Hello,

We sell science toys online and want a small solar powered toy car that the customer builds from a kit. The buyers are parents with children from eight years up, who build it together at the kitchen table. We expect to sell 100,000 kits a year. It is a cheap, pocket-money product, so cost matters in every piece.

The car runs on sunlight alone, with no batteries. Rate it at 1 V and 0.085 W in full sun, as our lesson sheets assume. On a smooth, level floor in full sun it should reach at least 0.5 m/s.

Built, it should be no more than 90 mm long, 80 mm wide and 35 mm high, and weigh less than 30 g. The kit goes out as a letter, so its pieces, laid flat and wrapped, must stay under 20 mm thick.

Our returns come from two complaints: "it doesn't move" and "it arrived broken". The family has one small screwdriver and no other tools. They can't solder or glue with liquid adhesives, and they won't find the right setting for a drive by trial, so it has to run as first put together. If the motor fails, we would like to send a new one rather than a new car.

Children lean on toys. The finished car should take a 50 N press straight down on its solar panel and a 15 N push sideways on any wheel, inward along its axle, and still run. It must pass EN 71-1 for this age group, so please leave no sharp rod ends within reach.

Please propose a design, including how you would have each piece made.

Kind regards

The designer's answer:

**Seven millinewtons to drive a car**

At 0.085 W, friction decides this design. I plan for 23 to 24 g. Hard wheels on a smooth floor drag about 0.01 × 0.23 N = 2.3 mN. The chassis, some 13 g, rests on the axle bearings. With 2 mm axles, 30 mm wheels and a friction of 0.15, they add 0.128 N × 0.15 × 1/15 = 1.3 mN. The total is about 4 mN oiled, or 6 mN if the bearings run dry at 0.4.

Soft rubber tyres at about 0.03 would drag 7 mN, so the wheels are plain hard plastic.

An iron-cored toy motor cogs and usually wants more current than this panel gives. I take a 6 × 15 mm coreless motor that starts at 0.3 V. At 85 mA I estimate 0.02 mN m.

**One gear stage, as large as the floor allows**

Driving the axle directly gives 0.02/15 = 1.3 mN, which is too little. To beat 6 mN, the ratio must exceed 6 × 15/(20 × 0.85) = 5.3, in µN m over µN m.

A belt loses. A pull of only 0.1 N in each strand loads the 0.8 mm motor shaft with 0.2 N, and its bearing then takes 0.2 × 0.15 × 0.4 = 0.012 mN m, over half the torque.

A spur gear beside a 30 mm wheel can be 26 mm across and keep 2 mm off the floor. At module 0.5 that is 50 teeth, and a pinion of 8 gives 6.25 to 1. The tyres push with 0.02 × 6.25 × 0.85/15 mm = 7.1 mN. At an estimated 3,500 rpm the car does 560 rpm × π × 30 mm = 0.88 m/s.

**A flat plate with everything hung on it**

A wheelbase of 50 mm and a track of 61 mm carry a 60 × 30 × 2 mm plate, 7 mm above the axles. The motor lies across the deck. Set lengthwise, it would need a crown gear, and the axle's 1 mm of end play would open that mesh directly. With a spur pair the play only slides the gear along the pinion. The pinion is 5 mm wide against the gear's 1.5 mm, and covers it at both ends of the play.

The panel is 30 × 25 mm. Its two cells cover 546 mm², so 85 mW asks for 16 per cent efficiency, which is ordinary silicon. Its crown lies at 28.5 mm, below the wheel tops at 30 mm, so a car lying on its back does not rest on the panel.

**Axles under a leaning child**

A 50 N press on the panel's middle puts about 14 N on a front wheel, 16.4 mm outside its bearing. That is 228 N mm on a section modulus of 0.785 mm³, or 290 MPa. Soft mild steel would stay bent; hard-drawn C45 wire does not. It is cut and pointed in a header, then nickel plated.

In the plate, the pad spreads the press and the moment is about 446 N mm. Beside the 9 mm slot the section is 21 × 2²/6 = 14 mm³, so the stress is 32 MPa. Polypropylene yields near that; acrylic takes about twice as much and can be tinted. The slot saves 0.6 g.

Bearing legs moulded on the plate would need side cores for their cross holes. Four stamped brackets of 0.61 mm zinc-plated steel leave the plate an open-and-shut mould. The builder has no spanner for a nut beside the leg, so each bracket has two drawn necks tapped M2, with 1.2 mm of thread. Screws of 10 mm would stand nearly 7 mm out of the brackets underneath, where a child can reach them, so they are M2 × 4 and end 4 mm above the axle. Its holes are 2.15 mm, loose enough to run freely.

**Gear centres that nobody has to set**

The gears run on centres from 14.5 mm, where backlash is nearly gone, to 14.85 mm, where the contact ratio falls to 1. I aim at 14.7 mm, and the car's weight closes this by 0.06 mm in the bearing.

The motor clip is a stainless saddle. Its rear screw goes into the thread of the same bracket that carries the geared axle, so one screw ties the two shafts together. With an error of 0.1 mm either way, the centres stay between 14.54 and 14.74 mm. Slotted holes would let the builder set the mesh, and set it wrong.

The saddle is 5.9 mm inside on a 6 mm can, so it springs on and centres it. It is also 0.1 mm low, so the screws press the can onto the plate. The front screw meets no bracket and has a nut, held with a fingertip.

Without a stop, the builder would have to set the motor endwise, and 0.4 mm too far out is all that the gear allows. So a ridge 1 mm high, moulded on the deck at the plate's left edge, stops the can's front. It is hollowed to 5.5 mm: the 6 mm can meets it, while the 5.2 mm pinion slides out over it when the motor is changed.

**Press fits by hand**

Wheels, gear and collars press onto plain axles, with no grooves or clips. Blind hubs hide the axle ends and set the track. The gear stops the rear axle on the left; three collars do the other stops.

At 100,000 cars a year, moulds pay: polypropylene for the wheels, acetal for gear and pinion, polyethylene for the collars. Wheels and pinion are fed on their axes and the gear round its bore, which keeps gates off treads and teeth. Brackets and clip come from progressive dies, the clip's saddle being wrapped in a multi-slide. The pad is die-cut from double-sided foam tape.

**Wires, order of building and repair**

The factory presses on the pinion, solders the motor's two leads to the panel and tries the pair under a lamp. That spares the family the soldering and catches dead motors and panels before they ship. The leads loop over the right edge of the plate, and their planned path stays over 2 mm from the wheel.

The family screws on the brackets, leaving out the shared screw. They press the gear on one axle and a collar on the other, pass both through, and add the remaining collars and the wheels. Each bearing gets a drop of light oil. Then come the motor, pushed left against its stop, the clip and its two screws, the foam pad and the panel.

The pad is 2 mm thick because the panel covers part of the clip's front screw, whose head stands 1.68 mm above the deck. To change the motor, slacken the rear clip screw and slide it out endwise to the right, pinion and all. Its leads are soldered, so a spare comes with its panel and a fresh pad, and the old panel must be peeled off.

**Check against the brief**

Size: met, at 80 × 71 × 30.4 mm against 90 × 80 × 35. Mass: met, at 23 to 24 g against 30 g. Letter thickness: met; the deepest loose piece is a wheel at 9.8 mm, which leaves 10 mm for wrapping. Breakage in the post: to be tested, above all on the acrylic plate. Supply: met by the panel's rating of 1 V and 85 mA. Cost: not costed; moulds, dies and pieces must be priced before release.

Speed: 0.88 m/s by estimate against 0.5 m/s, to be tested. The spare push is about 3 mN with oil and 1 mN without. Even when oiled, a slope of some 1.5 per cent, a carpet or weak sun stops the car.

Press of 50 N: in the panel's middle, plate and axles hold by the sums above. At the middle of a long edge, the strip on that side of the slot may take nearly all of it: 446/7 = 64 MPa, close to acrylic's limit of about 70, so the slot must be narrowed or left out. On a front corner one wheel takes some 30 N and the axle sees 30 × 16.4/0.785 = 630 MPa, near its limit, so the wire must be ordered with a higher yield point and that case tested. The cells over the slot are to be tested, as is the foam, which may let the panel down onto the screw head; if it does, the pad must be firmer.

Push of 15 N: the bracket sees 15 × 6.7/0.62 = 160 MPa at its bend; its pierced screw line keeps only 6 mm of width, and 15 × 6.7/0.37 = 270 MPa exceeds the strip's least yield of 250. Either the necks are shown to make up for it, or the strip must be harder; then it is to be tested. A collar should hold 30 to 60 N when new but perhaps half later, which at worst leaves no margin; aged collars and the gear's seat are to be tested, and lengthened if they slip.

One screwdriver: met for tools, with three reservations. Wheels need an estimated 110 N, a job for the adult's palm on the table. The last collar on each axle needs a 1 mm spacer, not in the model yet, which goes in the bag with the oil. The gear and the first collar have no stop on the axle, so the leaflet carries a full-size drawing to place them; a millimetre's error only shifts the wheels.

No drive setting: not yet shown. By the sums above the gear centres have only 0.04 mm to spare at the close end, and the spread in plate thickness and in the height of the bracket's hole comes on top. Both need tolerances that fit this room, and then it is to be tested on moulded and stamped pieces. Endwise the builder only pushes the motor against its stop. The gear keeps its full width in mesh up to 0.4 mm too far out, and the stop, which meets the can's rounded edge, allows 0.03 mm. A motor left up to 2 mm short of the stop also keeps the full width; whether families push it that far is to be tested. Replaceable motor: met, with its panel and a new pad.

EN 71-1: to be tested. Axle ends are covered. Of each 4 mm screw, plate and thread take 2 + 1.2 = 3.2 mm, so 0.8 mm stands out underneath (0.4 mm at the clip's rear screw), and the clip's front screw just fills its nut. The panel's resin is the only guard against damp.

design.py (build123d, millimetres) builds the pieces and their assembly, and ends with product, the parts list, where each made piece names the folder of its shop programs. Its other words: bodies: what moves as one, the first standing still; joins: how the copies of a body hold; joints: a tree, each at 0 in the pose drawn; flexible: thin and springy; couples: gears, screws, belts and cables; rolls: how it runs on the floor; cables: drawn only; order: each copy with the way it comes from, and how far; show: about six seconds of the product at work; along: threaded on before the wire is fixed; yearly: how many are made in a year; spec: the ratings, loads, sizes and flows of such a product; drives: what moves each axis; tolerances: datums, sizes and fits that matter, by piece.

FILE: design.py
"""Solar car kit . x runs along the axles, y forward, z up; the motor end is the rear."""
from math import acos, atan2, cos, degrees, pi, radians, sin, sqrt, tan

from build123d import *


DRAFT = 1  # degrees, on moulded walls
ROOT_R = 0.4  # where a moulded wall meets its web
LEAD_IN = 0.3  # chamfer of bores and axle ends

# Axles
WHEELBASE = 50
AXLE_D = 2  # the standard 2 mm toy axle, plain from end to end
AXLE_UNDER = 0.026  # the most that the drawn wire may lack before plating
AXLE_L = 68  # the ends lie on the floors of the hubs
TRACK_X = -1.2  # the wheels stand toward the gear's side
PRESS_BORE = 1.94  # the seats of wheels and gear are 0.06 tight on the axle
SEAT_BAND = 0.032  # plus or minus, on every moulded bore that grips a shaft
HUB_MOUTH_D = 2.05  # guides the axle square into those seats
AXLE_HOLE = 2.15  # plain bearing in the bracket
END_GAP = 0.5  # between a bracket and the collar or gear beside it

# Wheel
WHEEL_D = 30
WHEEL_W = 8
RIM_BORE = 27.5
WHEEL_DRAFT = 2  # degrees, inside
TREAD_BLOCKS = 80  # in each row
TREAD_ROWS = 3  # on each side of the parting line; each steps down, so that the mould draws off
TREAD_STEP = 0.15
GROOVE_W = 0.5
GROOVE_DEPTH = 0.9 * TREAD_STEP  # its floor runs out just above the next row
WEB_T = 1
HUB_D = 5
HUB_PROUD = 1  # beyond the inner edge of the rim
HUB_DEPTH = 8.5  # of the blind bore
HUB_MOUTH_L = 5.5  # its tapered part
RING_D = 24  # raised ring on the outer face
RING_W = 1.5
RING_H = 0.8
RING_EDGE_R = 0.25
SPOKES = 6
SPOKE_W = 2.2
SPOKE_H = 0.5  # spokes and centre disc stand proud of the outer face
DISC_D = 10.5
WINDOW_D = 20  # outer edge of the windows between the spokes
WINDOW_R = 0.6
CAP_D = 3.5  # mock hub cap
DIMPLE_D = 1  # mock wheel bolts
DIMPLE_CIRCLE = 7.5
RIB_T = 0.7
RIB_H = 3  # behind a spoke
RIB_RIM_H = 5.5  # where it meets the rim
RIB_KNEE_D = 22  # where it starts to rise

# Plate
PLATE_L = 60
PLATE_W = 30
PLATE_T = 2
PLATE_R = 2
SLOT_L = 27  # it runs on under the panel
SLOT_W = 9
SLOT_R = 1.5
SCREW_ROWS = 24  # across the car
SCREW_PITCH = 5  # in brackets and clip
SCREW_HOLE = 2.1  # close on M2: the screws locate brackets and clip
STOP_T = 0.6  # ridge on the deck, against the motor's front
STOP_W = 6
STOP_H = 1
STOP_BORE = 5.5  # its hollow: the can meets it, and the pinion slides out over it

# Screws: JIS B 1111 pan head M2 x 4; the one that meets no bracket has an ISO 4032 nut
SCREW_D = 2
SCREW_L = 4  # ends 0.8 below the bracket's thread, and just fills the nut
THREAD_PITCH = 0.4
HEAD_D = 3.5
HEAD_H = 1.3
CROSS_L = 2.2
CROSS_W = 0.5
CROSS_DEPTH = 1
NUT_AF = 4
NUT_H = 1.6

# Axle bracket
BRACKET_T = 0.61  # stock strip
BRACKET_W = 10
BRACKET_FOOT = 6.5  # over the outside of the leg
BRACKET_BEND_R = 0.6
BRACKET_SHOULDER = 1.5  # the leg keeps its full width this far down
BRACKET_TIP_R = 2.2
AXLE_DROP = 7  # from the plate's underside to the axle
SPARE_DROP = 3.6  # the bracket's second axle hole
NECK_H = 0.6  # two necks are drawn down from the foot and tapped M2, three pitches long
CORNER_R = 0.8  # of the feet of bracket and clip

# Collar
COLLAR_D = 5
COLLAR_W = 1.8
COLLAR_BOSS_D = 3.2  # on both faces; only this ring touches a bracket
COLLAR_BOSS_H = 0.3
COLLAR_EDGE = 0.15
COLLAR_BORE = 1.92  # 0.08 tight on the axle

# Spur stage, 6.25 : 1. It runs on centres from 14.5 to 14.85, so the clip needs no setting.
MODULE = 0.5
PRESSURE_ANGLE = 20
MESH_PLAY = 0.2  # added to the centre distance; the car's weight takes 0.06 of it back in the bearing
TIP_CLEARANCE = 0.15  # from tip to root, with the pitch circles touching
TOOTH_ROOT_R = 0.15
GEAR_TEETH = 50
GEAR_SHIFT = -0.45  # thins the teeth, for backlash; their tips keep the full diameter
GEAR_W = 1.5
GEAR_HUB_L = 2.6
GEAR_SEAT_L = 1.2  # only this much of the bore grips, so that a hand can press it on
GEAR_HOLES = 4
GEAR_HOLE_D = 2
GEAR_HOLE_CIRCLE = 10.5
PINION_TEETH = 8
PINION_SHIFT = 0.25  # against undercut
PINION_D = 5.2
PINION_L = 5
PINION_BORE = 0.85
PINION_DEPTH = 3  # the bore is blind, and the shaft stops on its floor
PINION_GRIP = 0.75  # inside three ribs in the bore: they are 0.05 tight on the motor shaft, and give into the room between them
PINION_RIB_W = 0.2
PINION_RIB_L = 1.5  # from the floor; short, so that the press spares the motor's end cap
PINION_GAP = 3.5  # from the motor's front face

# Coreless motor 6 x 15; its front face is at z = 0 and its shaft points to +z
MOTOR_D = 6
MOTOR_L = 15
MOTOR_CLOCK = 30  # degrees by which the line of its leads is turned from level
SHAFT_D = 0.8
SHAFT_OUT = PINION_GAP + PINION_DEPTH
NOSE_D = 2.2
NOSE_L = 0.5
CAN_WALL = 0.5  # soft steel: it returns the magnet's flux
CAN_EDGE_R = 0.4
CAN_NECK = 1.2  # holds the bearing tube
VENT_D = 0.6
VENT_CIRCLE = 4
TUBE_L = 11
SLEEVE_D = 1.6
SLEEVE_L = 1.2
SLEEVE_BORE = 0.85
MAGNET_D = 3.5  # sintered NdFeB N35, magnetised across
MAGNET_L = 8.5
AIR_GAP = 0.15  # on both sides of the winding
WINDING_L = 10.5
ROTOR_FLOAT = 0.2  # between the rear sleeve and the rotor's hub
ROTOR_DISC_T = 0.8
COMMUTATOR_D = 1.5
COMMUTATOR_L = 2
SEGMENTS = 3
SEGMENT_T = 0.15
SEGMENT_GAP = 0.1
BRUSH_D = 0.15
BRUSH_L = 2.5
TERMINAL_D = 0.6
TERMINAL_L = 2.8
TERMINAL_CIRCLE = 4
END_CAP_L = 0.8  # the part that shows behind the can
END_CAP_PLUG = 0.5
END_CAP_FLOOR = 0.6  # the shaft's rear tip bears on it
NOTCH = 0.5  # four staking notches in the cap's rim

# Motor clip
CLIP_T = 0.38  # stock strip
CLIP_W = 9.5  # over the feet
CLIP_FOOT = 3.8  # their length at that width
CLIP_SHOULDER_R = 0.4
SADDLE_W = 7.5
CLIP_BEND_R = 0.4
CLIP_EDGE = 2.1  # from a hole's centre to the end of its foot
CLIP_BORE = 5.9  # the saddle springs open by 0.1 on the can, and centres it
CLIP_PINCH = 0.1  # it is this much lower than the can, which the screws so press onto the plate

# Solar panel, 1 V 85 mA, and its pad
PANEL_L = 30
PANEL_W = 25
PANEL_Y = 4
PANEL_R = 0.3
BOARD_T = 0.8
RESIN_H = 1.8  # rise of the cushion's control points; its crown itself rises 1.6
RESIN_LIP = 0.1  # its thickness at the corners
RESIN_OVER = 0.1  # its crown is trimmed by this much to the board's outline
CELL_L = 26.5
CELL_W = 10.3
CELL_T = 0.2
CELL_GAP = 0.3  # two cells in series
FINGERS = 12
FINGER_PITCH = 1.75
FINGER_W = 0.15
BUS_W = 1
CONDUCTOR_T = 0.05
BEAD_L = 5  # the soldered tab on each bus strip
BEAD_H = 0.25
BEAD_SPAN = 7
SOLDER_D = 2.5
SOLDER_H = 0.8
SOLDER_X = (-1, 9)  # plus and minus, clear of the clip and its screw
SOLDER_Y = -13  # from the panel's middle
PAD_W = 23
PAD_L = 25  # it bears the panel up to the solder joints and the clip's foot
PAD_T = 2  # lifts the panel over the clip's front screw
PAD_R = 1
PAD_Y = 5.5
LEAD_D = 0.6

# Places that follow from the sizes
AXLE_Z = WHEEL_D / 2
FRONT_Y, REAR_Y = WHEELBASE / 2, -WHEELBASE / 2
PLATE_Z = AXLE_Z + AXLE_DROP
DECK_Z = PLATE_Z + PLATE_T
BRACKET_X = PLATE_W / 2 + BRACKET_T  # outer face of a leg
BRACKET_HOLE_IN = BRACKET_X - SCREW_ROWS / 2
COLLAR_X = BRACKET_X + END_GAP
COLLAR_L = COLLAR_W + 2 * COLLAR_BOSS_H
GEAR_X = -(COLLAR_X + GEAR_HUB_L + GEAR_W)
HUB_END = WHEEL_W / 2 + HUB_PROUD  # from the middle of the tread
ROW_W = WHEEL_W / 2 / TREAD_ROWS
WHEEL_X = AXLE_L / 2 - HUB_DEPTH + HUB_END
RATIO = GEAR_TEETH / PINION_TEETH
GEAR_D = MODULE * (GEAR_TEETH + 2)
PITCH_CENTRES = MODULE * (GEAR_TEETH + PINION_TEETH) / 2
CENTRES = PITCH_CENTRES + MESH_PLAY
MOTOR_Z = DECK_Z + MOTOR_D / 2
MOTOR_Y = REAR_Y + sqrt(CENTRES**2 - (MOTOR_Z - AXLE_Z) ** 2)
MESH_ANGLE = degrees(atan2(MOTOR_Y - REAR_Y, MOTOR_Z - AXLE_Z))  # line of centres, forward from upright
CLIP_X = (SCREW_PITCH - SCREW_ROWS) / 2
CLIP_REACH = MOTOR_Y - (REAR_Y + SCREW_PITCH / 2)  # its rear foot sits on a screw of the gear's own bracket, which fixes the centres
SADDLE_Z = MOTOR_D - CLIP_PINCH - CLIP_BORE / 2  # the middle of its arc, above the feet
MOTOR_X = CLIP_X - CLIP_W / 2  # the can's face is flush with the clip's feet
PANEL_Z = DECK_Z + PAD_T
BRACKET_SCREWS = [(side * SCREW_ROWS / 2, axle + step * SCREW_PITCH / 2) for axle in (REAR_Y, FRONT_Y) for side in (-1, 1) for step in (-1, 1)]
SHARED_SCREW = BRACKET_SCREWS[1]
CLIP_SCREW = (CLIP_X + SCREW_PITCH / 2, MOTOR_Y + CLIP_REACH)
TUBE_END = NOSE_L - TUBE_L
ROTOR_DISC_Z = TUBE_END - ROTOR_FLOAT - ROTOR_DISC_T
BRUSH_Z = TERMINAL_L - TERMINAL_D / 2 - MOTOR_L
BRUSH_ANGLE = degrees(acos((COMMUTATOR_D + BRUSH_D) / TERMINAL_CIRCLE))

ON_BASE = (Align.CENTER, Align.CENTER, Align.MIN)
HANGING = (Align.CENTER, Align.CENTER, Align.MAX)


def polar(radius, angle):
    return radius * cos(angle), radius * sin(angle)


def involute_outline(teeth, shift, tip_d, mate_d):
    """A spur gear's section, with one tooth on +x; its roots clear the tips of its mate."""
    pressure = radians(PRESSURE_ANGLE)
    base_r = MODULE * teeth / 2 * cos(pressure)
    root_r = PITCH_CENTRES - mate_d / 2 - TIP_CLEARANCE
    start_r, end_r = max(base_r, root_r), tip_d / 2 + MODULE / 10
    radii = [start_r + (end_r - start_r) * (k / 6) ** 2 for k in range(7)]

    def half_gap(radius):
        roll = acos(base_r / radius)
        return (pi / 2 - 2 * shift * tan(pressure)) / teeth - (tan(pressure) - pressure) + (tan(roll) - roll)

    with BuildSketch() as gap:
        with BuildLine():
            for side in (-1, 1):
                Spline(*[polar(r, side * half_gap(r)) for r in radii])
                if root_r < base_r:
                    Line(polar(root_r, side * half_gap(base_r)), polar(base_r, side * half_gap(base_r)))
            for r, angle in ((root_r, half_gap(start_r)), (end_r, half_gap(end_r))):
                ThreePointArc(polar(r, -angle), (r, 0), polar(r, angle))
        make_face()
        fillet(gap.vertices().sort_by(Axis.X)[:2], TOOTH_ROOT_R)
    with BuildSketch() as outline:
        Circle(tip_d / 2)
        with PolarLocations(0, teeth, 180 / teeth):
            add(gap.sketch, mode=Mode.SUBTRACT)
    return outline.sketch


def round_edges(part, diameter):
    """The full circles of that diameter, from the lowest up."""
    return part.edges().filter_by(GeomType.CIRCLE).filter_by(lambda edge: abs(edge.radius - diameter / 2) < 0.001 and edge.is_closed).sort_by(Axis.Z)


def make_plate():
    """Underside on z = 0."""
    with BuildPart() as plate:
        with BuildSketch():
            RectangleRounded(PLATE_W, PLATE_L, PLATE_R)
        extrude(amount=PLATE_T, taper=DRAFT)
        with BuildSketch():
            with Locations((0, PANEL_Y)):
                RectangleRounded(SLOT_W, SLOT_L, SLOT_R)
        extrude(amount=PLATE_T, taper=DRAFT, mode=Mode.SUBTRACT)
        with Locations(*BRACKET_SCREWS, CLIP_SCREW):
            Hole(SCREW_HOLE / 2)
        # Motor stop
        with BuildSketch(Plane.XY.offset(PLATE_T)):
            with Locations((MOTOR_X, MOTOR_Y)):
                Rectangle(STOP_T, STOP_W, align=(Align.MAX, Align.CENTER))
        extrude(amount=STOP_H, taper=DRAFT)
        with Locations((MOTOR_X, MOTOR_Y, PLATE_T + MOTOR_D / 2)):
            Cylinder(STOP_BORE / 2, MOTOR_D, rotation=(0, 90, 0), mode=Mode.SUBTRACT)
    return plate.part


def make_bracket():
    """The foot's top on z = 0, the leg's outer face on x = 0, the leg pointing down."""
    with BuildPart() as bracket:
        with BuildSketch(Plane.XZ) as section:
            Polygon((0, 0), (-BRACKET_FOOT, 0), (-BRACKET_FOOT, -BRACKET_T), (-BRACKET_T, -BRACKET_T),
                    (-BRACKET_T, -BRACKET_SHOULDER), (0, -BRACKET_SHOULDER), align=None)
            fillet(section.vertices().sort_by_distance((-BRACKET_T, -BRACKET_T))[0], BRACKET_BEND_R)
            fillet(section.vertices().sort_by_distance((0, 0))[0], BRACKET_BEND_R + BRACKET_T)
        extrude(amount=BRACKET_W / 2, both=True)
        fillet(bracket.edges().filter_by(Axis.Z).group_by(Axis.X)[0], CORNER_R)
        with BuildSketch(Plane.YZ):
            with BuildLine():
                shoulder, flank = Vector(BRACKET_W / 2, -BRACKET_SHOULDER), Vector(*bracket_flank_end())
                Polyline((-flank.X, flank.Y), (-shoulder.X, shoulder.Y), shoulder, flank)
                ThreePointArc(flank, (0, -AXLE_DROP - BRACKET_TIP_R), (-flank.X, flank.Y))
            make_face()
            with Locations((0, -AXLE_DROP), (0, -SPARE_DROP)):
                Circle(AXLE_HOLE / 2, mode=Mode.SUBTRACT)
        extrude(amount=BRACKET_T, dir=(-1, 0, 0))
        with Locations((-BRACKET_HOLE_IN, 0)):
            with GridLocations(0, SCREW_PITCH, 1, 2):
                Cylinder((SCREW_D + BRACKET_T) / 2, BRACKET_T + NECK_H, align=HANGING)
                Hole(SCREW_D / 2, BRACKET_T + NECK_H)
    return bracket.part


def bracket_flank_end():
    """Where the leg's slanted edge runs into its round tip: across, and up from the foot's top."""
    across, up = BRACKET_W / 2, AXLE_DROP - BRACKET_SHOULDER
    x, z = polar(BRACKET_TIP_R, atan2(up, across) - acos(BRACKET_TIP_R / sqrt(across**2 + up**2)))
    return x, z - AXLE_DROP


def make_clip():
    """A saddle over the motor, along x, with both feet on z = 0."""
    inner, crown, toe = CLIP_BORE / 2, SADDLE_Z, CLIP_REACH + CLIP_EDGE
    outer = inner + CLIP_T
    with BuildPart() as clip:
        with BuildSketch(Plane.YZ) as section:
            with BuildLine():
                Polyline((inner, crown), (inner, 0), (toe, 0), (toe, CLIP_T), (outer, CLIP_T), (outer, crown))
                ThreePointArc((outer, crown), (0, crown + outer), (-outer, crown))
                Polyline((-outer, crown), (-outer, CLIP_T), (-toe, CLIP_T), (-toe, 0), (-inner, 0), (-inner, crown))
                ThreePointArc((-inner, crown), (0, crown + inner), (inner, crown))
            make_face()
            for side in (-1, 1):
                fillet(section.vertices().sort_by_distance((side * outer, CLIP_T))[0], CLIP_BEND_R)
                fillet(section.vertices().sort_by_distance((side * inner, 0))[0], CLIP_BEND_R + CLIP_T)
        extrude(amount=CLIP_W / 2, both=True)
        with BuildSketch() as plan:
            Rectangle(SADDLE_W, 2 * toe)
            with GridLocations(0, 2 * toe - CLIP_FOOT, 1, 2):
                Rectangle(CLIP_W, CLIP_FOOT)
            fillet(plan.vertices().filter_by_position(Axis.Y, -CLIP_REACH, CLIP_REACH), CLIP_SHOULDER_R)
            toes = plan.vertices().group_by(Axis.Y)
            fillet(toes[0] + toes[-1], CORNER_R)
            with GridLocations(SCREW_PITCH, 2 * CLIP_REACH, 2, 2):
                Circle(SCREW_HOLE / 2, mode=Mode.SUBTRACT)
        extrude(amount=2 * MOTOR_D, mode=Mode.INTERSECT)
    return clip.part


def make_axle():
    """Along z, about its middle."""
    with BuildPart() as axle:
        Cylinder(AXLE_D / 2, AXLE_L)
        chamfer(axle.edges().filter_by(GeomType.CIRCLE), LEAD_IN)
    return axle.part


def tread_point(row, z):
    """Radius and z on the crest of a row of blocks."""
    return WHEEL_D / 2 - row * TREAD_STEP - z * tan(radians(DRAFT)), z


def tread_groove(row):
    """A groove across one row, on +x. It widens and falls toward the wheel's face, for draft."""
    start_r, start_z = tread_point(row, row * ROW_W)
    floor = Plane((start_r - GROOVE_DEPTH, 0, start_z), x_dir=(0, 1, 0), z_dir=Vector(1, 0, 0).rotate(Axis.Y, -DRAFT))
    with BuildPart() as groove:
        with BuildSketch(floor):
            Trapezoid(GROOVE_W, ROW_W + TREAD_STEP, 90 - WHEEL_DRAFT, rotation=180, align=(Align.CENTER, Align.MAX))
        extrude(amount=2 * GROOVE_DEPTH, dir=(1, 0, 0))
    return groove.part


def make_wheel():
    """The middle of the tread on z = 0, the outer face toward +z."""
    face, slope = WHEEL_W / 2, tan(radians(WHEEL_DRAFT))
    web, rim_r, hub_r = face - WEB_T, RIM_BORE / 2, HUB_D / 2
    crown = [tread_point(row, (row + end) * ROW_W) for row in range(TREAD_ROWS) for end in (0, 1)]
    half_pitch = 180 / TREAD_BLOCKS
    outer_grooves = [tread_groove(row).rotate(Axis.Z, (row + 1) % 2 * half_pitch) for row in range(TREAD_ROWS)]
    inner_grooves = [tread_groove(row).rotate(Axis.X, 180).rotate(Axis.Z, row % 2 * half_pitch) for row in range(TREAD_ROWS)]

    with BuildPart() as rib:
        with BuildSketch(Plane.XZ):
            Polygon((hub_r, web), (hub_r, web - RIB_H), (RIB_KNEE_D / 2, web - RIB_H), (rim_r, web - RIB_RIM_H), (rim_r, web), align=None)
        extrude(amount=RIB_T, both=True)
        with BuildSketch(Plane.YZ):
            with Locations((0, web)):
                Trapezoid(RIB_T + RIB_RIM_H * slope, RIB_RIM_H, 90 - WHEEL_DRAFT / 2, rotation=180, align=(Align.CENTER, Align.MIN))
        extrude(amount=rim_r, mode=Mode.INTERSECT)

    with BuildPart() as wheel:
        # Hub, web and stepped drum, open inboard
        with BuildSketch(Plane.XZ) as section:
            Polygon((0, -HUB_END), (hub_r, -HUB_END), (hub_r + (web + HUB_END) * slope, web), (rim_r - (web + face) * slope, web), (rim_r, -face),
                    *[(r, -z) for r, z in crown[:0:-1]], *crown, (0, face), align=None)
            fillet(section.vertices().filter_by_position(Axis.Y, web - 0.01, web + 0.01), ROOT_R)
        revolve(axis=Axis.Z)

        # Outer face: centre disc with mock bolts, spokes, ring and hub cap
        with BuildSketch(Plane.XY.offset(face)):
            Circle(DISC_D / 2)
            with PolarLocations(0, SPOKES):
                Rectangle((RING_D - RING_W) / 2, SPOKE_W, align=(Align.MIN, Align.CENTER))
            with PolarLocations(DIMPLE_CIRCLE / 2, SPOKES, 180 / SPOKES):
                Circle(DIMPLE_D / 2, mode=Mode.SUBTRACT)
        extrude(amount=SPOKE_H)
        with BuildSketch(Plane.XZ) as beads:
            with Locations((RING_D / 2 - RING_W, face)):
                Rectangle(RING_W, RING_H, align=Align.MIN)
            with Locations((0, face)):
                Rectangle(CAP_D / 2, RING_H, align=Align.MIN)
            fillet(beads.vertices().group_by(Axis.Y)[-1].sort_by(Axis.X)[1:], RING_EDGE_R)
        revolve(axis=Axis.Z)

        # Windows between the spokes
        with BuildSketch(Plane.XY.offset(web)) as windows:
            Circle(WINDOW_D / 2)
            Circle(DISC_D / 2, mode=Mode.SUBTRACT)
            with PolarLocations(0, SPOKES):
                Rectangle(WINDOW_D, SPOKE_W, align=(Align.MIN, Align.CENTER), mode=Mode.SUBTRACT)
            fillet(windows.vertices(), WINDOW_R)
        extrude(amount=WEB_T, mode=Mode.SUBTRACT)

        # A rib behind each spoke, rising to the rim
        with PolarLocations(0, SPOKES):
            add(rib.part)

        # Blind bore: a tapered mouth guides the axle into the seat
        with Locations((0, 0, -HUB_END)):
            Cylinder(PRESS_BORE / 2, HUB_DEPTH, align=ON_BASE, mode=Mode.SUBTRACT)
            Cone(HUB_MOUTH_D / 2, PRESS_BORE / 2, HUB_MOUTH_L, align=ON_BASE, mode=Mode.SUBTRACT)
        chamfer(round_edges(wheel, HUB_MOUTH_D)[0], LEAD_IN)

        # Tread: neighbouring rows of blocks lie half a pitch apart
        with PolarLocations(0, TREAD_BLOCKS):
            add(outer_grooves + inner_grooves, mode=Mode.SUBTRACT)
    return wheel.part


def make_gear():
    """The outer face on z = 0, the hub toward +z."""
    with BuildPart() as gear:
        extrude(involute_outline(GEAR_TEETH, GEAR_SHIFT, GEAR_D, PINION_D), amount=GEAR_W, dir=(0, 0, 1))
        with BuildSketch(Plane.XY.offset(GEAR_W)):
            Circle(HUB_D / 2)
        extrude(amount=GEAR_HUB_L, taper=DRAFT)
        fillet(round_edges(gear, HUB_D), ROOT_R)
        with PolarLocations(GEAR_HOLE_CIRCLE / 2, GEAR_HOLES):
            Hole(GEAR_HOLE_D / 2)
        # The axle enters through the hub, which guides it into the seat in the web
        Hole(PRESS_BORE / 2)
        with Locations((0, 0, GEAR_SEAT_L)):
            Cone(PRESS_BORE / 2, HUB_MOUTH_D / 2, LEAD_IN, align=ON_BASE, mode=Mode.SUBTRACT)
        with Locations((0, 0, GEAR_SEAT_L + LEAD_IN)):
            Cylinder(HUB_MOUTH_D / 2, GEAR_HUB_L, align=ON_BASE, mode=Mode.SUBTRACT)
        chamfer(round_edges(gear, HUB_MOUTH_D)[-1], LEAD_IN)
    return gear.part


def make_pinion():
    """The mouth of the bore on z = 0."""
    bore_r, rib_start = PINION_BORE / 2, PINION_DEPTH - PINION_RIB_L
    with BuildPart() as pinion:
        extrude(involute_outline(PINION_TEETH, PINION_SHIFT, PINION_D, GEAR_D), amount=PINION_L, dir=(0, 0, 1))
        with BuildSketch():
            Circle(bore_r)
            with PolarLocations(bore_r, 3):
                Rectangle(bore_r, PINION_RIB_W, mode=Mode.SUBTRACT)
            Circle(PINION_GRIP / 2)
        extrude(amount=PINION_DEPTH, mode=Mode.SUBTRACT)
        # A chamfer and a plain length guide the shaft onto the ribs' ramps
        with BuildSketch(Plane.XZ):
            Polygon((0, 0), (bore_r + LEAD_IN, 0), (bore_r, LEAD_IN), (bore_r, rib_start - LEAD_IN), (PINION_GRIP / 2, rib_start), (0, rib_start), align=None)
        revolve(axis=Axis.Z, mode=Mode.SUBTRACT)
    return pinion.part


def make_collar():
    with BuildPart() as collar:
        with Locations((0, 0, COLLAR_BOSS_H)):
            Cylinder(COLLAR_D / 2, COLLAR_W, align=ON_BASE)
        fillet(collar.edges().filter_by(GeomType.CIRCLE), COLLAR_EDGE)
        Cylinder(COLLAR_BOSS_D / 2, COLLAR_L, align=ON_BASE)
        Hole(COLLAR_BORE / 2)
        chamfer(round_edges(collar, COLLAR_BORE), LEAD_IN)
    return collar.part


def make_pad():
    with BuildPart() as pad:
        with BuildSketch():
            RectangleRounded(PAD_W, PAD_L, PAD_R)
        extrude(amount=PAD_T)
    return pad.part


def make_screw():
    with BuildPart() as screw:
        Cylinder(HEAD_D / 2, HEAD_H, align=ON_BASE)
        fillet(screw.edges().sort_by(Axis.Z)[-1], 0.6 * HEAD_H)
        Cylinder(SCREW_D / 2, SCREW_L, align=HANGING)
        chamfer(screw.edges().sort_by(Axis.Z)[0], 0.6 * THREAD_PITCH)
        for plane in (Plane.XZ, Plane.YZ):
            with BuildSketch(plane):
                Polygon((-CROSS_L / 2, HEAD_H), (-CROSS_W, HEAD_H - CROSS_DEPTH), (CROSS_W, HEAD_H - CROSS_DEPTH), (CROSS_L / 2, HEAD_H), align=None)
            extrude(amount=CROSS_W / 2, both=True, mode=Mode.SUBTRACT)
    return screw.part


def make_nut():
    with BuildPart() as nut:
        Cylinder(NUT_AF / sqrt(3), NUT_H, align=ON_BASE)
        chamfer(nut.edges().filter_by(GeomType.CIRCLE), 0.6 * THREAD_PITCH)
        with BuildSketch():
            RegularPolygon(NUT_AF / 2, 6, major_radius=False)
        extrude(amount=NUT_H, mode=Mode.INTERSECT)
        Hole(SCREW_D / 2)
    return nut.part


def sleeve(outer_d, inner_d, start, length):
    """A plain tube along z."""
    with BuildPart() as tube:
        with BuildSketch(Plane.XY.offset(start)):
            Circle(outer_d / 2)
            Circle(inner_d / 2, mode=Mode.SUBTRACT)
        extrude(amount=length)
    return tube.part


def make_motor_can():
    with BuildPart() as can:
        Cylinder(MOTOR_D / 2, MOTOR_L - END_CAP_L, align=HANGING)
        fillet(can.edges().sort_by(Axis.Z)[-1], CAN_EDGE_R)
        with Locations((0, 0, -CAN_WALL)):
            Cylinder(MOTOR_D / 2 - CAN_WALL, MOTOR_L, align=HANGING, mode=Mode.SUBTRACT)
        Cylinder(NOSE_D / 2 + CAN_WALL, CAN_NECK, align=HANGING)
        Hole(NOSE_D / 2)
        with PolarLocations(VENT_CIRCLE / 2, 4, 45):
            Hole(VENT_D / 2, CAN_WALL)
    return can.part


def make_motor_tube():
    return sleeve(NOSE_D, SLEEVE_D, TUBE_END, TUBE_L)


def make_motor_sleeve():
    return sleeve(SLEEVE_D, SLEEVE_BORE, 0, SLEEVE_L)


def make_motor_magnet():
    return sleeve(MAGNET_D, NOSE_D, TUBE_END, MAGNET_L)


def make_motor_winding():
    return sleeve(MOTOR_D - 2 * (CAN_WALL + AIR_GAP), MAGNET_D + 2 * AIR_GAP, ROTOR_DISC_Z, WINDING_L)


def make_motor_shaft():
    with BuildPart() as shaft:
        with Locations((0, 0, SHAFT_OUT)):
            Cylinder(SHAFT_D / 2, SHAFT_OUT + MOTOR_L - END_CAP_FLOOR, align=HANGING)
        chamfer(shaft.edges().filter_by(GeomType.CIRCLE), SHAFT_D / 8)
    return shaft.part


def make_motor_hub():
    with BuildPart() as hub:
        with Locations((0, 0, ROTOR_DISC_Z)):
            Cylinder(MAGNET_D / 2 + AIR_GAP, ROTOR_DISC_T, align=ON_BASE)
            Cylinder(COMMUTATOR_D / 2 - SEGMENT_T, COMMUTATOR_L, align=HANGING)
        Hole(SHAFT_D / 2, MOTOR_L)
    return hub.part


def make_motor_commutator():
    with BuildPart() as commutator:
        add(sleeve(COMMUTATOR_D, COMMUTATOR_D - 2 * SEGMENT_T, ROTOR_DISC_Z - COMMUTATOR_L, COMMUTATOR_L))
        with BuildSketch(Plane.XY.offset(ROTOR_DISC_Z)):
            with PolarLocations(COMMUTATOR_D / 2, SEGMENTS):
                Rectangle(COMMUTATOR_D / 2, SEGMENT_GAP)
        extrude(amount=-COMMUTATOR_L, mode=Mode.SUBTRACT)
    return commutator.part


def make_motor_brush():
    """A terminal post through the cap, and the wire that runs from it past the commutator."""
    with BuildPart() as brush:
        with Locations((0, TERMINAL_CIRCLE / 2, -MOTOR_L)):
            Cylinder(TERMINAL_D / 2, TERMINAL_L, align=ON_BASE)
        with BuildSketch(Plane((0, TERMINAL_CIRCLE / 2, BRUSH_Z), z_dir=(cos(radians(BRUSH_ANGLE)), -sin(radians(BRUSH_ANGLE)), 0))):
            Circle(BRUSH_D / 2)
        extrude(amount=BRUSH_L)
    return brush.part


def make_motor_cap():
    with BuildPart() as cap:
        with Locations((0, 0, -MOTOR_L)):
            Cylinder(MOTOR_D / 2, END_CAP_L, align=ON_BASE)
            with PolarLocations(MOTOR_D / 2, 4, 45):
                Box(NOTCH, NOTCH, END_CAP_L, align=ON_BASE, mode=Mode.SUBTRACT)
            Cylinder(MOTOR_D / 2 - CAN_WALL, END_CAP_L + END_CAP_PLUG, align=ON_BASE)
        with Locations((0, 0, END_CAP_FLOOR - MOTOR_L)):
            Cylinder(NOSE_D / 2, END_CAP_L, align=ON_BASE, mode=Mode.SUBTRACT)
        with PolarLocations(TERMINAL_CIRCLE / 2, 2, 90):
            Hole(TERMINAL_D / 2, MOTOR_L)
    return cap.part


def make_panel_board():
    """The back on z = 0."""
    with BuildPart() as board:
        with BuildSketch():
            RectangleRounded(PANEL_W, PANEL_L, PANEL_R)
        extrude(amount=BOARD_T)
    return board.part


def make_panel_cells():
    with BuildPart() as cells:
        with BuildSketch(Plane.XY.offset(BOARD_T)):
            with GridLocations(CELL_W + CELL_GAP, 0, 2, 1):
                Rectangle(CELL_W, CELL_L)
        extrude(amount=CELL_T)
    return cells.part


def make_panel_grid():
    """The collector lines, and the bus strip with its soldered tab along each cell's rear edge."""
    with BuildPart() as grid:
        with BuildSketch(Plane.XY.offset(BOARD_T + CELL_T)):
            with GridLocations(FINGER_PITCH, 0, FINGERS, 1):
                Rectangle(FINGER_W, CELL_L)
            with Locations((0, (BUS_W - CELL_L) / 2)):
                with GridLocations(CELL_W + CELL_GAP, 0, 2, 1):
                    Rectangle(CELL_W, BUS_W)
        extrude(amount=CONDUCTOR_T)
        with BuildSketch(Plane.XY.offset(BOARD_T + CELL_T)):
            with Locations((0, BUS_W - CELL_L / 2)):
                with GridLocations(BEAD_SPAN, 0, 2, 1):
                    SlotOverall(BEAD_L, BUS_W)
        extrude(amount=BEAD_H)
    return grid.part


def make_panel_resin():
    """The poured cushion of clear epoxy over the cells."""
    net = [(-1, 0), (-0.9, 1), (-0.4, 1), (0.4, 1), (0.9, 1), (1, 0)]
    crown = Face.make_bezier_surface([[(u * (PANEL_W / 2 + RESIN_OVER), v * (PANEL_L / 2 + RESIN_OVER), BOARD_T + RESIN_LIP + RESIN_H * a * b)
                                       for u, a in net] for v, b in net])
    with BuildPart() as resin:
        extrude(crown, amount=2 * RESIN_H, dir=(0, 0, -1))
        with BuildSketch(Plane.XY.offset(BOARD_T)):
            RectangleRounded(PANEL_W, PANEL_L, PANEL_R)
        extrude(amount=2 * RESIN_H, mode=Mode.INTERSECT)
        add(make_panel_cells(), mode=Mode.SUBTRACT)
        add(make_panel_grid(), mode=Mode.SUBTRACT)
    return resin.part


def make_panel_terminal():
    """A soldered pad on the panel's back."""
    with BuildPart() as terminal:
        Cylinder(SOLDER_D / 2, SOLDER_H, align=HANGING)
        fillet(terminal.edges().sort_by(Axis.Z)[0], SOLDER_H / 2)
    return terminal.part


def across(x, y, z, way, turn=0):
    """A place on an axis across the car; the piece's z points along way * x."""
    return Location((x, y, z), (0, way * 90, turn))


def seat(screw):
    """The height of a screw's head: on the clip's foot, or on the plate."""
    return DECK_Z + CLIP_T * (screw in (SHARED_SCREW, CLIP_SCREW))


MOTOR_AT = across(MOTOR_X, MOTOR_Y, MOTOR_Z, -1, -MOTOR_CLOCK)
PANEL_AT = Location((0, PANEL_Y, PANEL_Z))
CORNERS = [(side, axle) for axle in (REAR_Y, FRONT_Y) for side in (-1, 1)]

if __name__ == "__main__":
    bracket, axle, wheel, collar = make_bracket(), make_axle(), make_wheel(), make_collar()
    screw = make_screw()
    bush, brush, terminal = make_motor_sleeve(), make_motor_brush(), make_panel_terminal()
    assembly = Compound(children=[
        Location((0, 0, PLATE_Z)) * make_plate(),  # Plate-1
        *[Location((side * BRACKET_X, y, PLATE_Z), (0, 0, 90 - side * 90)) * bracket for side, y in CORNERS],  # Axle bracket
        Location((CLIP_X, MOTOR_Y, DECK_Z)) * make_clip(),  # Motor clip-1
        *[Location((*at, seat(at))) * screw for at in [*BRACKET_SCREWS, CLIP_SCREW]],  # Screw
        Location((*CLIP_SCREW, PLATE_Z - NUT_H)) * make_nut(),  # Nut-1
        *[across(TRACK_X, y, AXLE_Z, 1) * axle for y in (REAR_Y, FRONT_Y)],  # Axle
        *[across(TRACK_X + side * WHEEL_X, y, AXLE_Z, side, 90) * wheel for side, y in CORNERS],  # Wheel
        *[across(side * COLLAR_X, y, AXLE_Z, side) * collar for side, y in CORNERS[1:]],  # Collar
        across(GEAR_X, REAR_Y, AXLE_Z, 1, 180 - MESH_ANGLE + 180 / GEAR_TEETH) * make_gear(),  # Gear-1
        across(MOTOR_X - PINION_GAP, MOTOR_Y, MOTOR_Z, -1, 180 + MESH_ANGLE) * make_pinion(),  # Pinion-1
        MOTOR_AT * make_motor_can(),  # Motor can-1
        MOTOR_AT * make_motor_cap(),  # Motor end cap-1
        MOTOR_AT * make_motor_tube(),  # Motor bearing tube-1
        *[MOTOR_AT * Pos(Z=z) * bush for z in (NOSE_L - SLEEVE_L, TUBE_END)],  # Motor sleeve bearing
        MOTOR_AT * make_motor_magnet(),  # Motor magnet-1
        *[MOTOR_AT * place * brush for place in PolarLocations(0, 2)],  # Motor brush
        MOTOR_AT * make_motor_shaft(),  # Motor shaft-1
        MOTOR_AT * make_motor_hub(),  # Motor rotor hub-1
        MOTOR_AT * make_motor_winding(),  # Motor winding-1
        MOTOR_AT * make_motor_commutator(),  # Motor commutator-1
        Location((0, PAD_Y, DECK_Z)) * make_pad(),  # Adhesive pad-1
        PANEL_AT * make_panel_board(),  # Solar panel board-1
        PANEL_AT * make_panel_cells(),  # Solar panel cells-1
        PANEL_AT * make_panel_grid(),  # Solar panel grid-1
        PANEL_AT * make_panel_resin(),  # Solar panel resin-1
        *[PANEL_AT * Pos(x, SOLDER_Y) * terminal for x in SOLDER_X],  # Solar panel terminal
    ])


def copies(name, count):
    return [f"{name}-{n + 1}" for n in range(count)]


def grip(bore, z):
    """The tolerance of a moulded bore that grips a shaft."""
    return {"features": [{"at": [0, 0, z], "d": bore, "size": [-SEAT_BAND, SEAT_BAND]}]}


def lead(finish, terminal_side, way, pad_x):
    """A lead from a brush's post, along its way, to a pad under the panel."""
    start = (MOTOR_AT * Pos(0, terminal_side * TERMINAL_CIRCLE / 2, -MOTOR_L)).position
    end = Vector(pad_x, PANEL_Y + SOLDER_Y, PANEL_Z - SOLDER_H / 2)
    points = [start, *map(Vector, way), end]
    ways = [Vector(1, 0, 0), *[((b - a).normalized() + (c - b).normalized()).normalized() for a, b, c in zip(points, points[1:], points[2:])], (end - points[-2]).normalized()]
    return {"d": LEAD_D, "finish": finish, "through": [["chassis", list(p), list(d)] for p, d in zip(points, ways)]}


BLACK_WAY = [(4, -19.5, 26.5), (8, -19.8, 27), (12.5, -21.3, 27.5), (16.5, -21.2, 28), (20.2, -19.6, 28), (22.2, -16, 28), (21.3, -11.6, 28),
             (17, -9.9, 27.5), (12.5, -12.7, 27), (8, -15.2, 26), (4.7, -15.3, 25.2), (2.9, -14.4, 24.9), (2.1, -12.6, 24.7), (3, -10.9, 24.9), (5.5, -9.8, 25.3)]
WHITE_WAY = [(2.6, -15.6, 27.5), (3.3, -17.4, 26), (3, -19.8, 24.8), (3.1, -22.4, 24.6), (5.1, -24.3, 25), (8, -24.6, 25.7), (11, -25.2, 26.1), (14, -26.9, 26.2),
             (17.8, -26, 25.7), (20, -21.5, 25.3), (19.3, -16, 25), (16.5, -12.2, 24.7), (12, -9.2, 24.4), (8, -8, 24.4), (3, -8, 24.8)]

MOTOR = "coreless motor 6 x 15, shaft 0.8 x 6.5, 0.3 to 1.3 V, solar winding"
PANEL = "small solar panel 1 V 85 mA, 30 x 25 x 2.5, epoxy"
MOTOR_CASE = ["Motor can-1", "Motor end cap-1", "Motor bearing tube-1", *copies("Motor sleeve bearing", 2), "Motor magnet-1", *copies("Motor brush", 2)]
MOTOR_ROTOR = ["Motor shaft-1", "Motor rotor hub-1", "Motor winding-1", "Motor commutator-1"]
PANEL_PARTS = ["Solar panel board-1", "Solar panel cells-1", "Solar panel grid-1", "Solar panel resin-1", *copies("Solar panel terminal", 2)]
CLIP_SCREWS = ["Screw-2", "Screw-9"]
MOTOR_TORQUE = 0.00002  # N m at the panel's 85 mA; torques and speed are estimates for a motor of this kind
MOTOR_PEAK = 0.000023  # N m, stalled: the winding of about 4 ohm then takes the panel's full 95 mA, at 0.4 V
MOTOR_RPM = 3500  # with the car at full speed, about 0.9 m/s
GEAR_EFFICIENCY = 0.85
HAND_PRESS = 50  # N, down on the panel
HAND_PUSH = 15  # N, along an axle
UP, DOWN, RIGHT, LEFT = [0, 0, 1], [0, 0, -1], [1, 0, 0], [-1, 0, 0]

product = {
    "name": "Solar car kit",
    "yearly": 100000,
    "pieces": {
        "Plate": {"folder": "plate", "material": "acrylic", "finish": "translucent #f23c9c plastic"},
        "Axle bracket": {"folder": "axle_bracket", "material": "steel DC01", "finish": "zinc steel"},  # lightly cold-rolled strip, DC01+C340, which still draws the necks
        "Motor clip": {"folder": "motor_clip", "material": "stainless steel 304", "finish": "polished stainless steel", "flexible": True},  # drawn at its free size, with its crown 0.1 into the can
        "Axle": {"folder": "axle", "material": "steel C45", "finish": "nickel"},  # hard-drawn wire, C45+C
        "Wheel": {"folder": "wheel", "material": "PP", "finish": "black plastic"},
        "Collar": {"folder": "collar", "material": "HDPE", "finish": "#b42d86 plastic"},
        "Gear": {"folder": "gear", "material": "acetal (POM)", "finish": "white plastic"},
        "Pinion": {"folder": "pinion", "material": "acetal (POM)", "finish": "white plastic"},
        "Adhesive pad": {"folder": "adhesive_pad", "material": "foam", "finish": "white foam"},  # foam tape with adhesive on both faces
        "Screw": {"bought": "JIS B 1111 M2x4 pan head screw, cross recess", "material": "steel", "finish": "blackened steel", "grams": 0.16,
                  "threads": [{"male": True, "d": SCREW_D, "pitch": THREAD_PITCH, "from": [0, 0, 0], "to": [0, 0, -SCREW_L]}]},
        "Nut": {"bought": "ISO4032 M2", "finish": "blackened steel"},
        "Motor can": {"bought": MOTOR, "material": "steel, nickel plated", "finish": "nickel", "grams": 1.04},
        "Motor end cap": {"bought": MOTOR, "material": "PA6", "finish": "black plastic", "grams": 0.04},
        "Motor bearing tube": {"bought": MOTOR, "material": "brass", "finish": "brass", "grams": 0.17},
        "Motor sleeve bearing": {"bought": MOTOR, "material": "sintered bronze", "finish": "bronze", "grams": 0.01},
        "Motor magnet": {"bought": MOTOR, "material": "neodymium magnet", "finish": "nickel", "grams": 0.37},
        "Motor brush": {"bought": MOTOR, "material": "brass, silver alloy wire", "finish": "brass", "grams": 0.007},
        "Motor shaft": {"bought": MOTOR, "material": "stainless steel", "finish": "steel", "grams": 0.08},
        "Motor rotor hub": {"bought": MOTOR, "material": "PBT", "finish": "black plastic", "grams": 0.02},
        "Motor winding": {"bought": MOTOR, "material": "enamelled copper", "finish": "copper", "grams": 0.39},
        "Motor commutator": {"bought": MOTOR, "material": "silver alloy", "finish": "silver", "grams": 0.01},
        "Solar panel board": {"bought": PANEL, "material": "fibreglass and epoxy", "finish": "black plastic", "grams": 1.1},
        "Solar panel cells": {"bought": PANEL, "material": "silicon", "finish": "#0c0c12", "grams": 0.25},
        "Solar panel grid": {"bought": PANEL, "material": "tinned copper", "finish": "silver", "grams": 0.04},
        "Solar panel resin": {"bought": PANEL, "material": "epoxy", "finish": "clear", "grams": 0.87},
        "Solar panel terminal": {"bought": PANEL, "material": "solder on copper", "finish": "tinned", "grams": 0.03},
    },
    "bodies": {
        "chassis": ["Plate-1"],
        "rear axle": ["Axle-1", "Wheel-1", "Wheel-2", "Gear-1", "Collar-1"],
        "front axle": ["Axle-2", "Wheel-3", "Wheel-4", "Collar-2", "Collar-3"],
        "rotor": [*MOTOR_ROTOR, "Pinion-1"],
    },
    "joins": [
        *[[piece, "Axle-1", "press"] for piece in ("Wheel-1", "Wheel-2", "Gear-1", "Collar-1")],
        *[[piece, "Axle-2", "press"] for piece in ("Wheel-3", "Wheel-4", "Collar-2", "Collar-3")],
        ["Pinion-1", "Motor shaft-1", "press"],
        ["Motor clip-1", "Motor can-1", "clamp"],
        ["Adhesive pad-1", "Plate-1", "glue"],
        ["Solar panel board-1", "Adhesive pad-1", "glue"],
        ["Solar panel resin-1", "Solar panel board-1", "glue"],  # the panel's maker pours and cures the resin on the board
    ],
    "tolerances": {
        "Axle": {"features": [{"at": [0, 0, 0], "d": AXLE_D, "size": [-AXLE_UNDER, 0]}]},
        "Wheel": grip(PRESS_BORE, (HUB_MOUTH_L + HUB_DEPTH) / 2 - HUB_END),
        "Gear": grip(PRESS_BORE, GEAR_SEAT_L / 2),
        "Collar": grip(COLLAR_BORE, COLLAR_L / 2),
        "Pinion": grip(PINION_BORE, (PINION_DEPTH - PINION_RIB_L) / 2),  # one core pin forms bore and ribs, so the band holds for both
    },
    "joints": [
        {"name": "rear axle", "type": "hinge", "on": "chassis", "moves": "rear axle", "at": [0, REAR_Y, AXLE_Z], "axis": LEFT},
        {"name": "front axle", "type": "hinge", "on": "chassis", "moves": "front axle", "at": [0, FRONT_Y, AXLE_Z], "axis": LEFT},
        {"name": "motor shaft", "type": "hinge", "on": "chassis", "moves": "rotor", "at": [MOTOR_X, MOTOR_Y, MOTOR_Z], "axis": LEFT},
    ],
    "couples": [{"follows": "motor shaft", "drive": "rear axle", "ratio": -RATIO, "between": ["Pinion-1", "Gear-1"]}],
    # In full sun the tyres push with 7 mN. On a smooth floor they and the oiled bearings (nickel on zinc) drag with 4 mN, or 6 mN when dry.
    "drives": [{"joint": "rear axle", "by": ["Motor can-1", "Motor shaft-1"], "rated": MOTOR_TORQUE * RATIO * GEAR_EFFICIENCY,
                "peak": MOTOR_PEAK * RATIO * GEAR_EFFICIENCY, "speed": MOTOR_RPM * 6 / RATIO, "brake": False}],
    "rolls": {"along": [0, 1, 0], "driven_by": "rear axle",
              "wheels": [["rear axle", "Wheel-1"], ["rear axle", "Wheel-2"], ["front axle", "Wheel-3"], ["front axle", "Wheel-4"]]},
    # One rail: the solar panel, 1 V and 85 mA in full sun. It gives about 95 mA into a stalled motor or a short, so it needs no fuse.
    # The white lead (plus) and the black lead (minus), 32 AWG, run from its two pads straight to the motor's brush posts.
    # There is no driver, switch, sensor, brake or stop button: shade stops the car.
    "cables": [lead("black plastic", -1, BLACK_WAY, SOLDER_X[1]), lead("white plastic", 1, WHITE_WAY, SOLDER_X[0])],
    "order": [
        {"put": ["Plate-1"]},
        {"put": copies("Axle bracket", 4), "from": DOWN, "travel": 15},
        {"put": [screw for screw in copies("Screw", 9) if screw not in CLIP_SCREWS], "from": UP, "travel": 20},
        # The gear and the first collar are pressed to their places on the bare axles, which stand on the bench
        {"group": "geared axle", "steps": [{"put": ["Axle-1"]}, {"put": ["Gear-1"], "from": LEFT, "travel": 25}]},
        {"group": "idle axle", "steps": [{"put": ["Axle-2"]}, {"put": ["Collar-2"], "from": LEFT, "travel": 25}]},
        {"put": ["@geared axle"], "from": LEFT, "travel": 60},
        {"put": ["@idle axle"], "from": LEFT, "travel": 60},
        # Each axle stands on its left end, so no force passes through a bracket; the collar stops on a 1 mm feeler, which leaves the end play
        {"put": ["Collar-1", "Collar-3"], "from": RIGHT, "travel": 25},
        {"put": ["Wheel-1", "Wheel-3"], "from": LEFT, "travel": 15},
        {"put": ["Wheel-2", "Wheel-4"], "from": RIGHT, "travel": 15},
        # Each of the four bearings now gets a drop of light oil. The motor follows along the line of centres, so the teeth roll into mesh
        {"group": "motor", "steps": [{"put": MOTOR_CASE + MOTOR_ROTOR}, {"put": ["Pinion-1"], "from": LEFT, "travel": 10}]},
        {"put": ["@motor"], "from": [0, sin(radians(MESH_ANGLE)), cos(radians(MESH_ANGLE))], "travel": 15},
        {"put": ["Motor clip-1"], "from": UP, "travel": 15},
        # The rear screw stays in the open: with it slackened, motor and pinion slide out of the saddle endwise
        {"put": CLIP_SCREWS, "from": UP, "travel": 20},
        {"put": ["Nut-1"], "from": DOWN, "travel": 15},
        {"put": ["Adhesive pad-1"], "from": UP, "travel": 10},
        # The panel comes soldered to the motor's leads, and lies beside the car until this step
        {"put": PANEL_PARTS, "from": UP, "travel": 15},
    ],
    "show": [{"move": {"rear axle": 90}, "seconds": 2}, {"move": {"rear axle": 720}, "seconds": 4, "steady": True}],
    "spec": {"grams": 23, "volts": 1, "watts": 0.085, "size": [71, 80, 30],
             "loads": [{"joint": "rear axle", "newton_metres": MOTOR_PEAK * RATIO},
                       {"on": "Solar panel resin-1", "newtons": HAND_PRESS, "way": DOWN, "at": [0, PANEL_Y, PANEL_Z + BOARD_T + RESIN_H]},
                       {"on": "Wheel-1", "newtons": HAND_PUSH, "way": RIGHT, "at": [TRACK_X - WHEEL_X - WHEEL_W / 2 - RING_H, REAR_Y, AXLE_Z]},
                       {"on": "Wheel-2", "newtons": HAND_PUSH, "way": LEFT, "at": [TRACK_X + WHEEL_X + WHEEL_W / 2 + RING_H, REAR_Y, AXLE_Z]},
                       {"on": "Wheel-3", "newtons": HAND_PUSH, "way": RIGHT, "at": [TRACK_X - WHEEL_X - WHEEL_W / 2 - RING_H, FRONT_Y, AXLE_Z]}]},
}
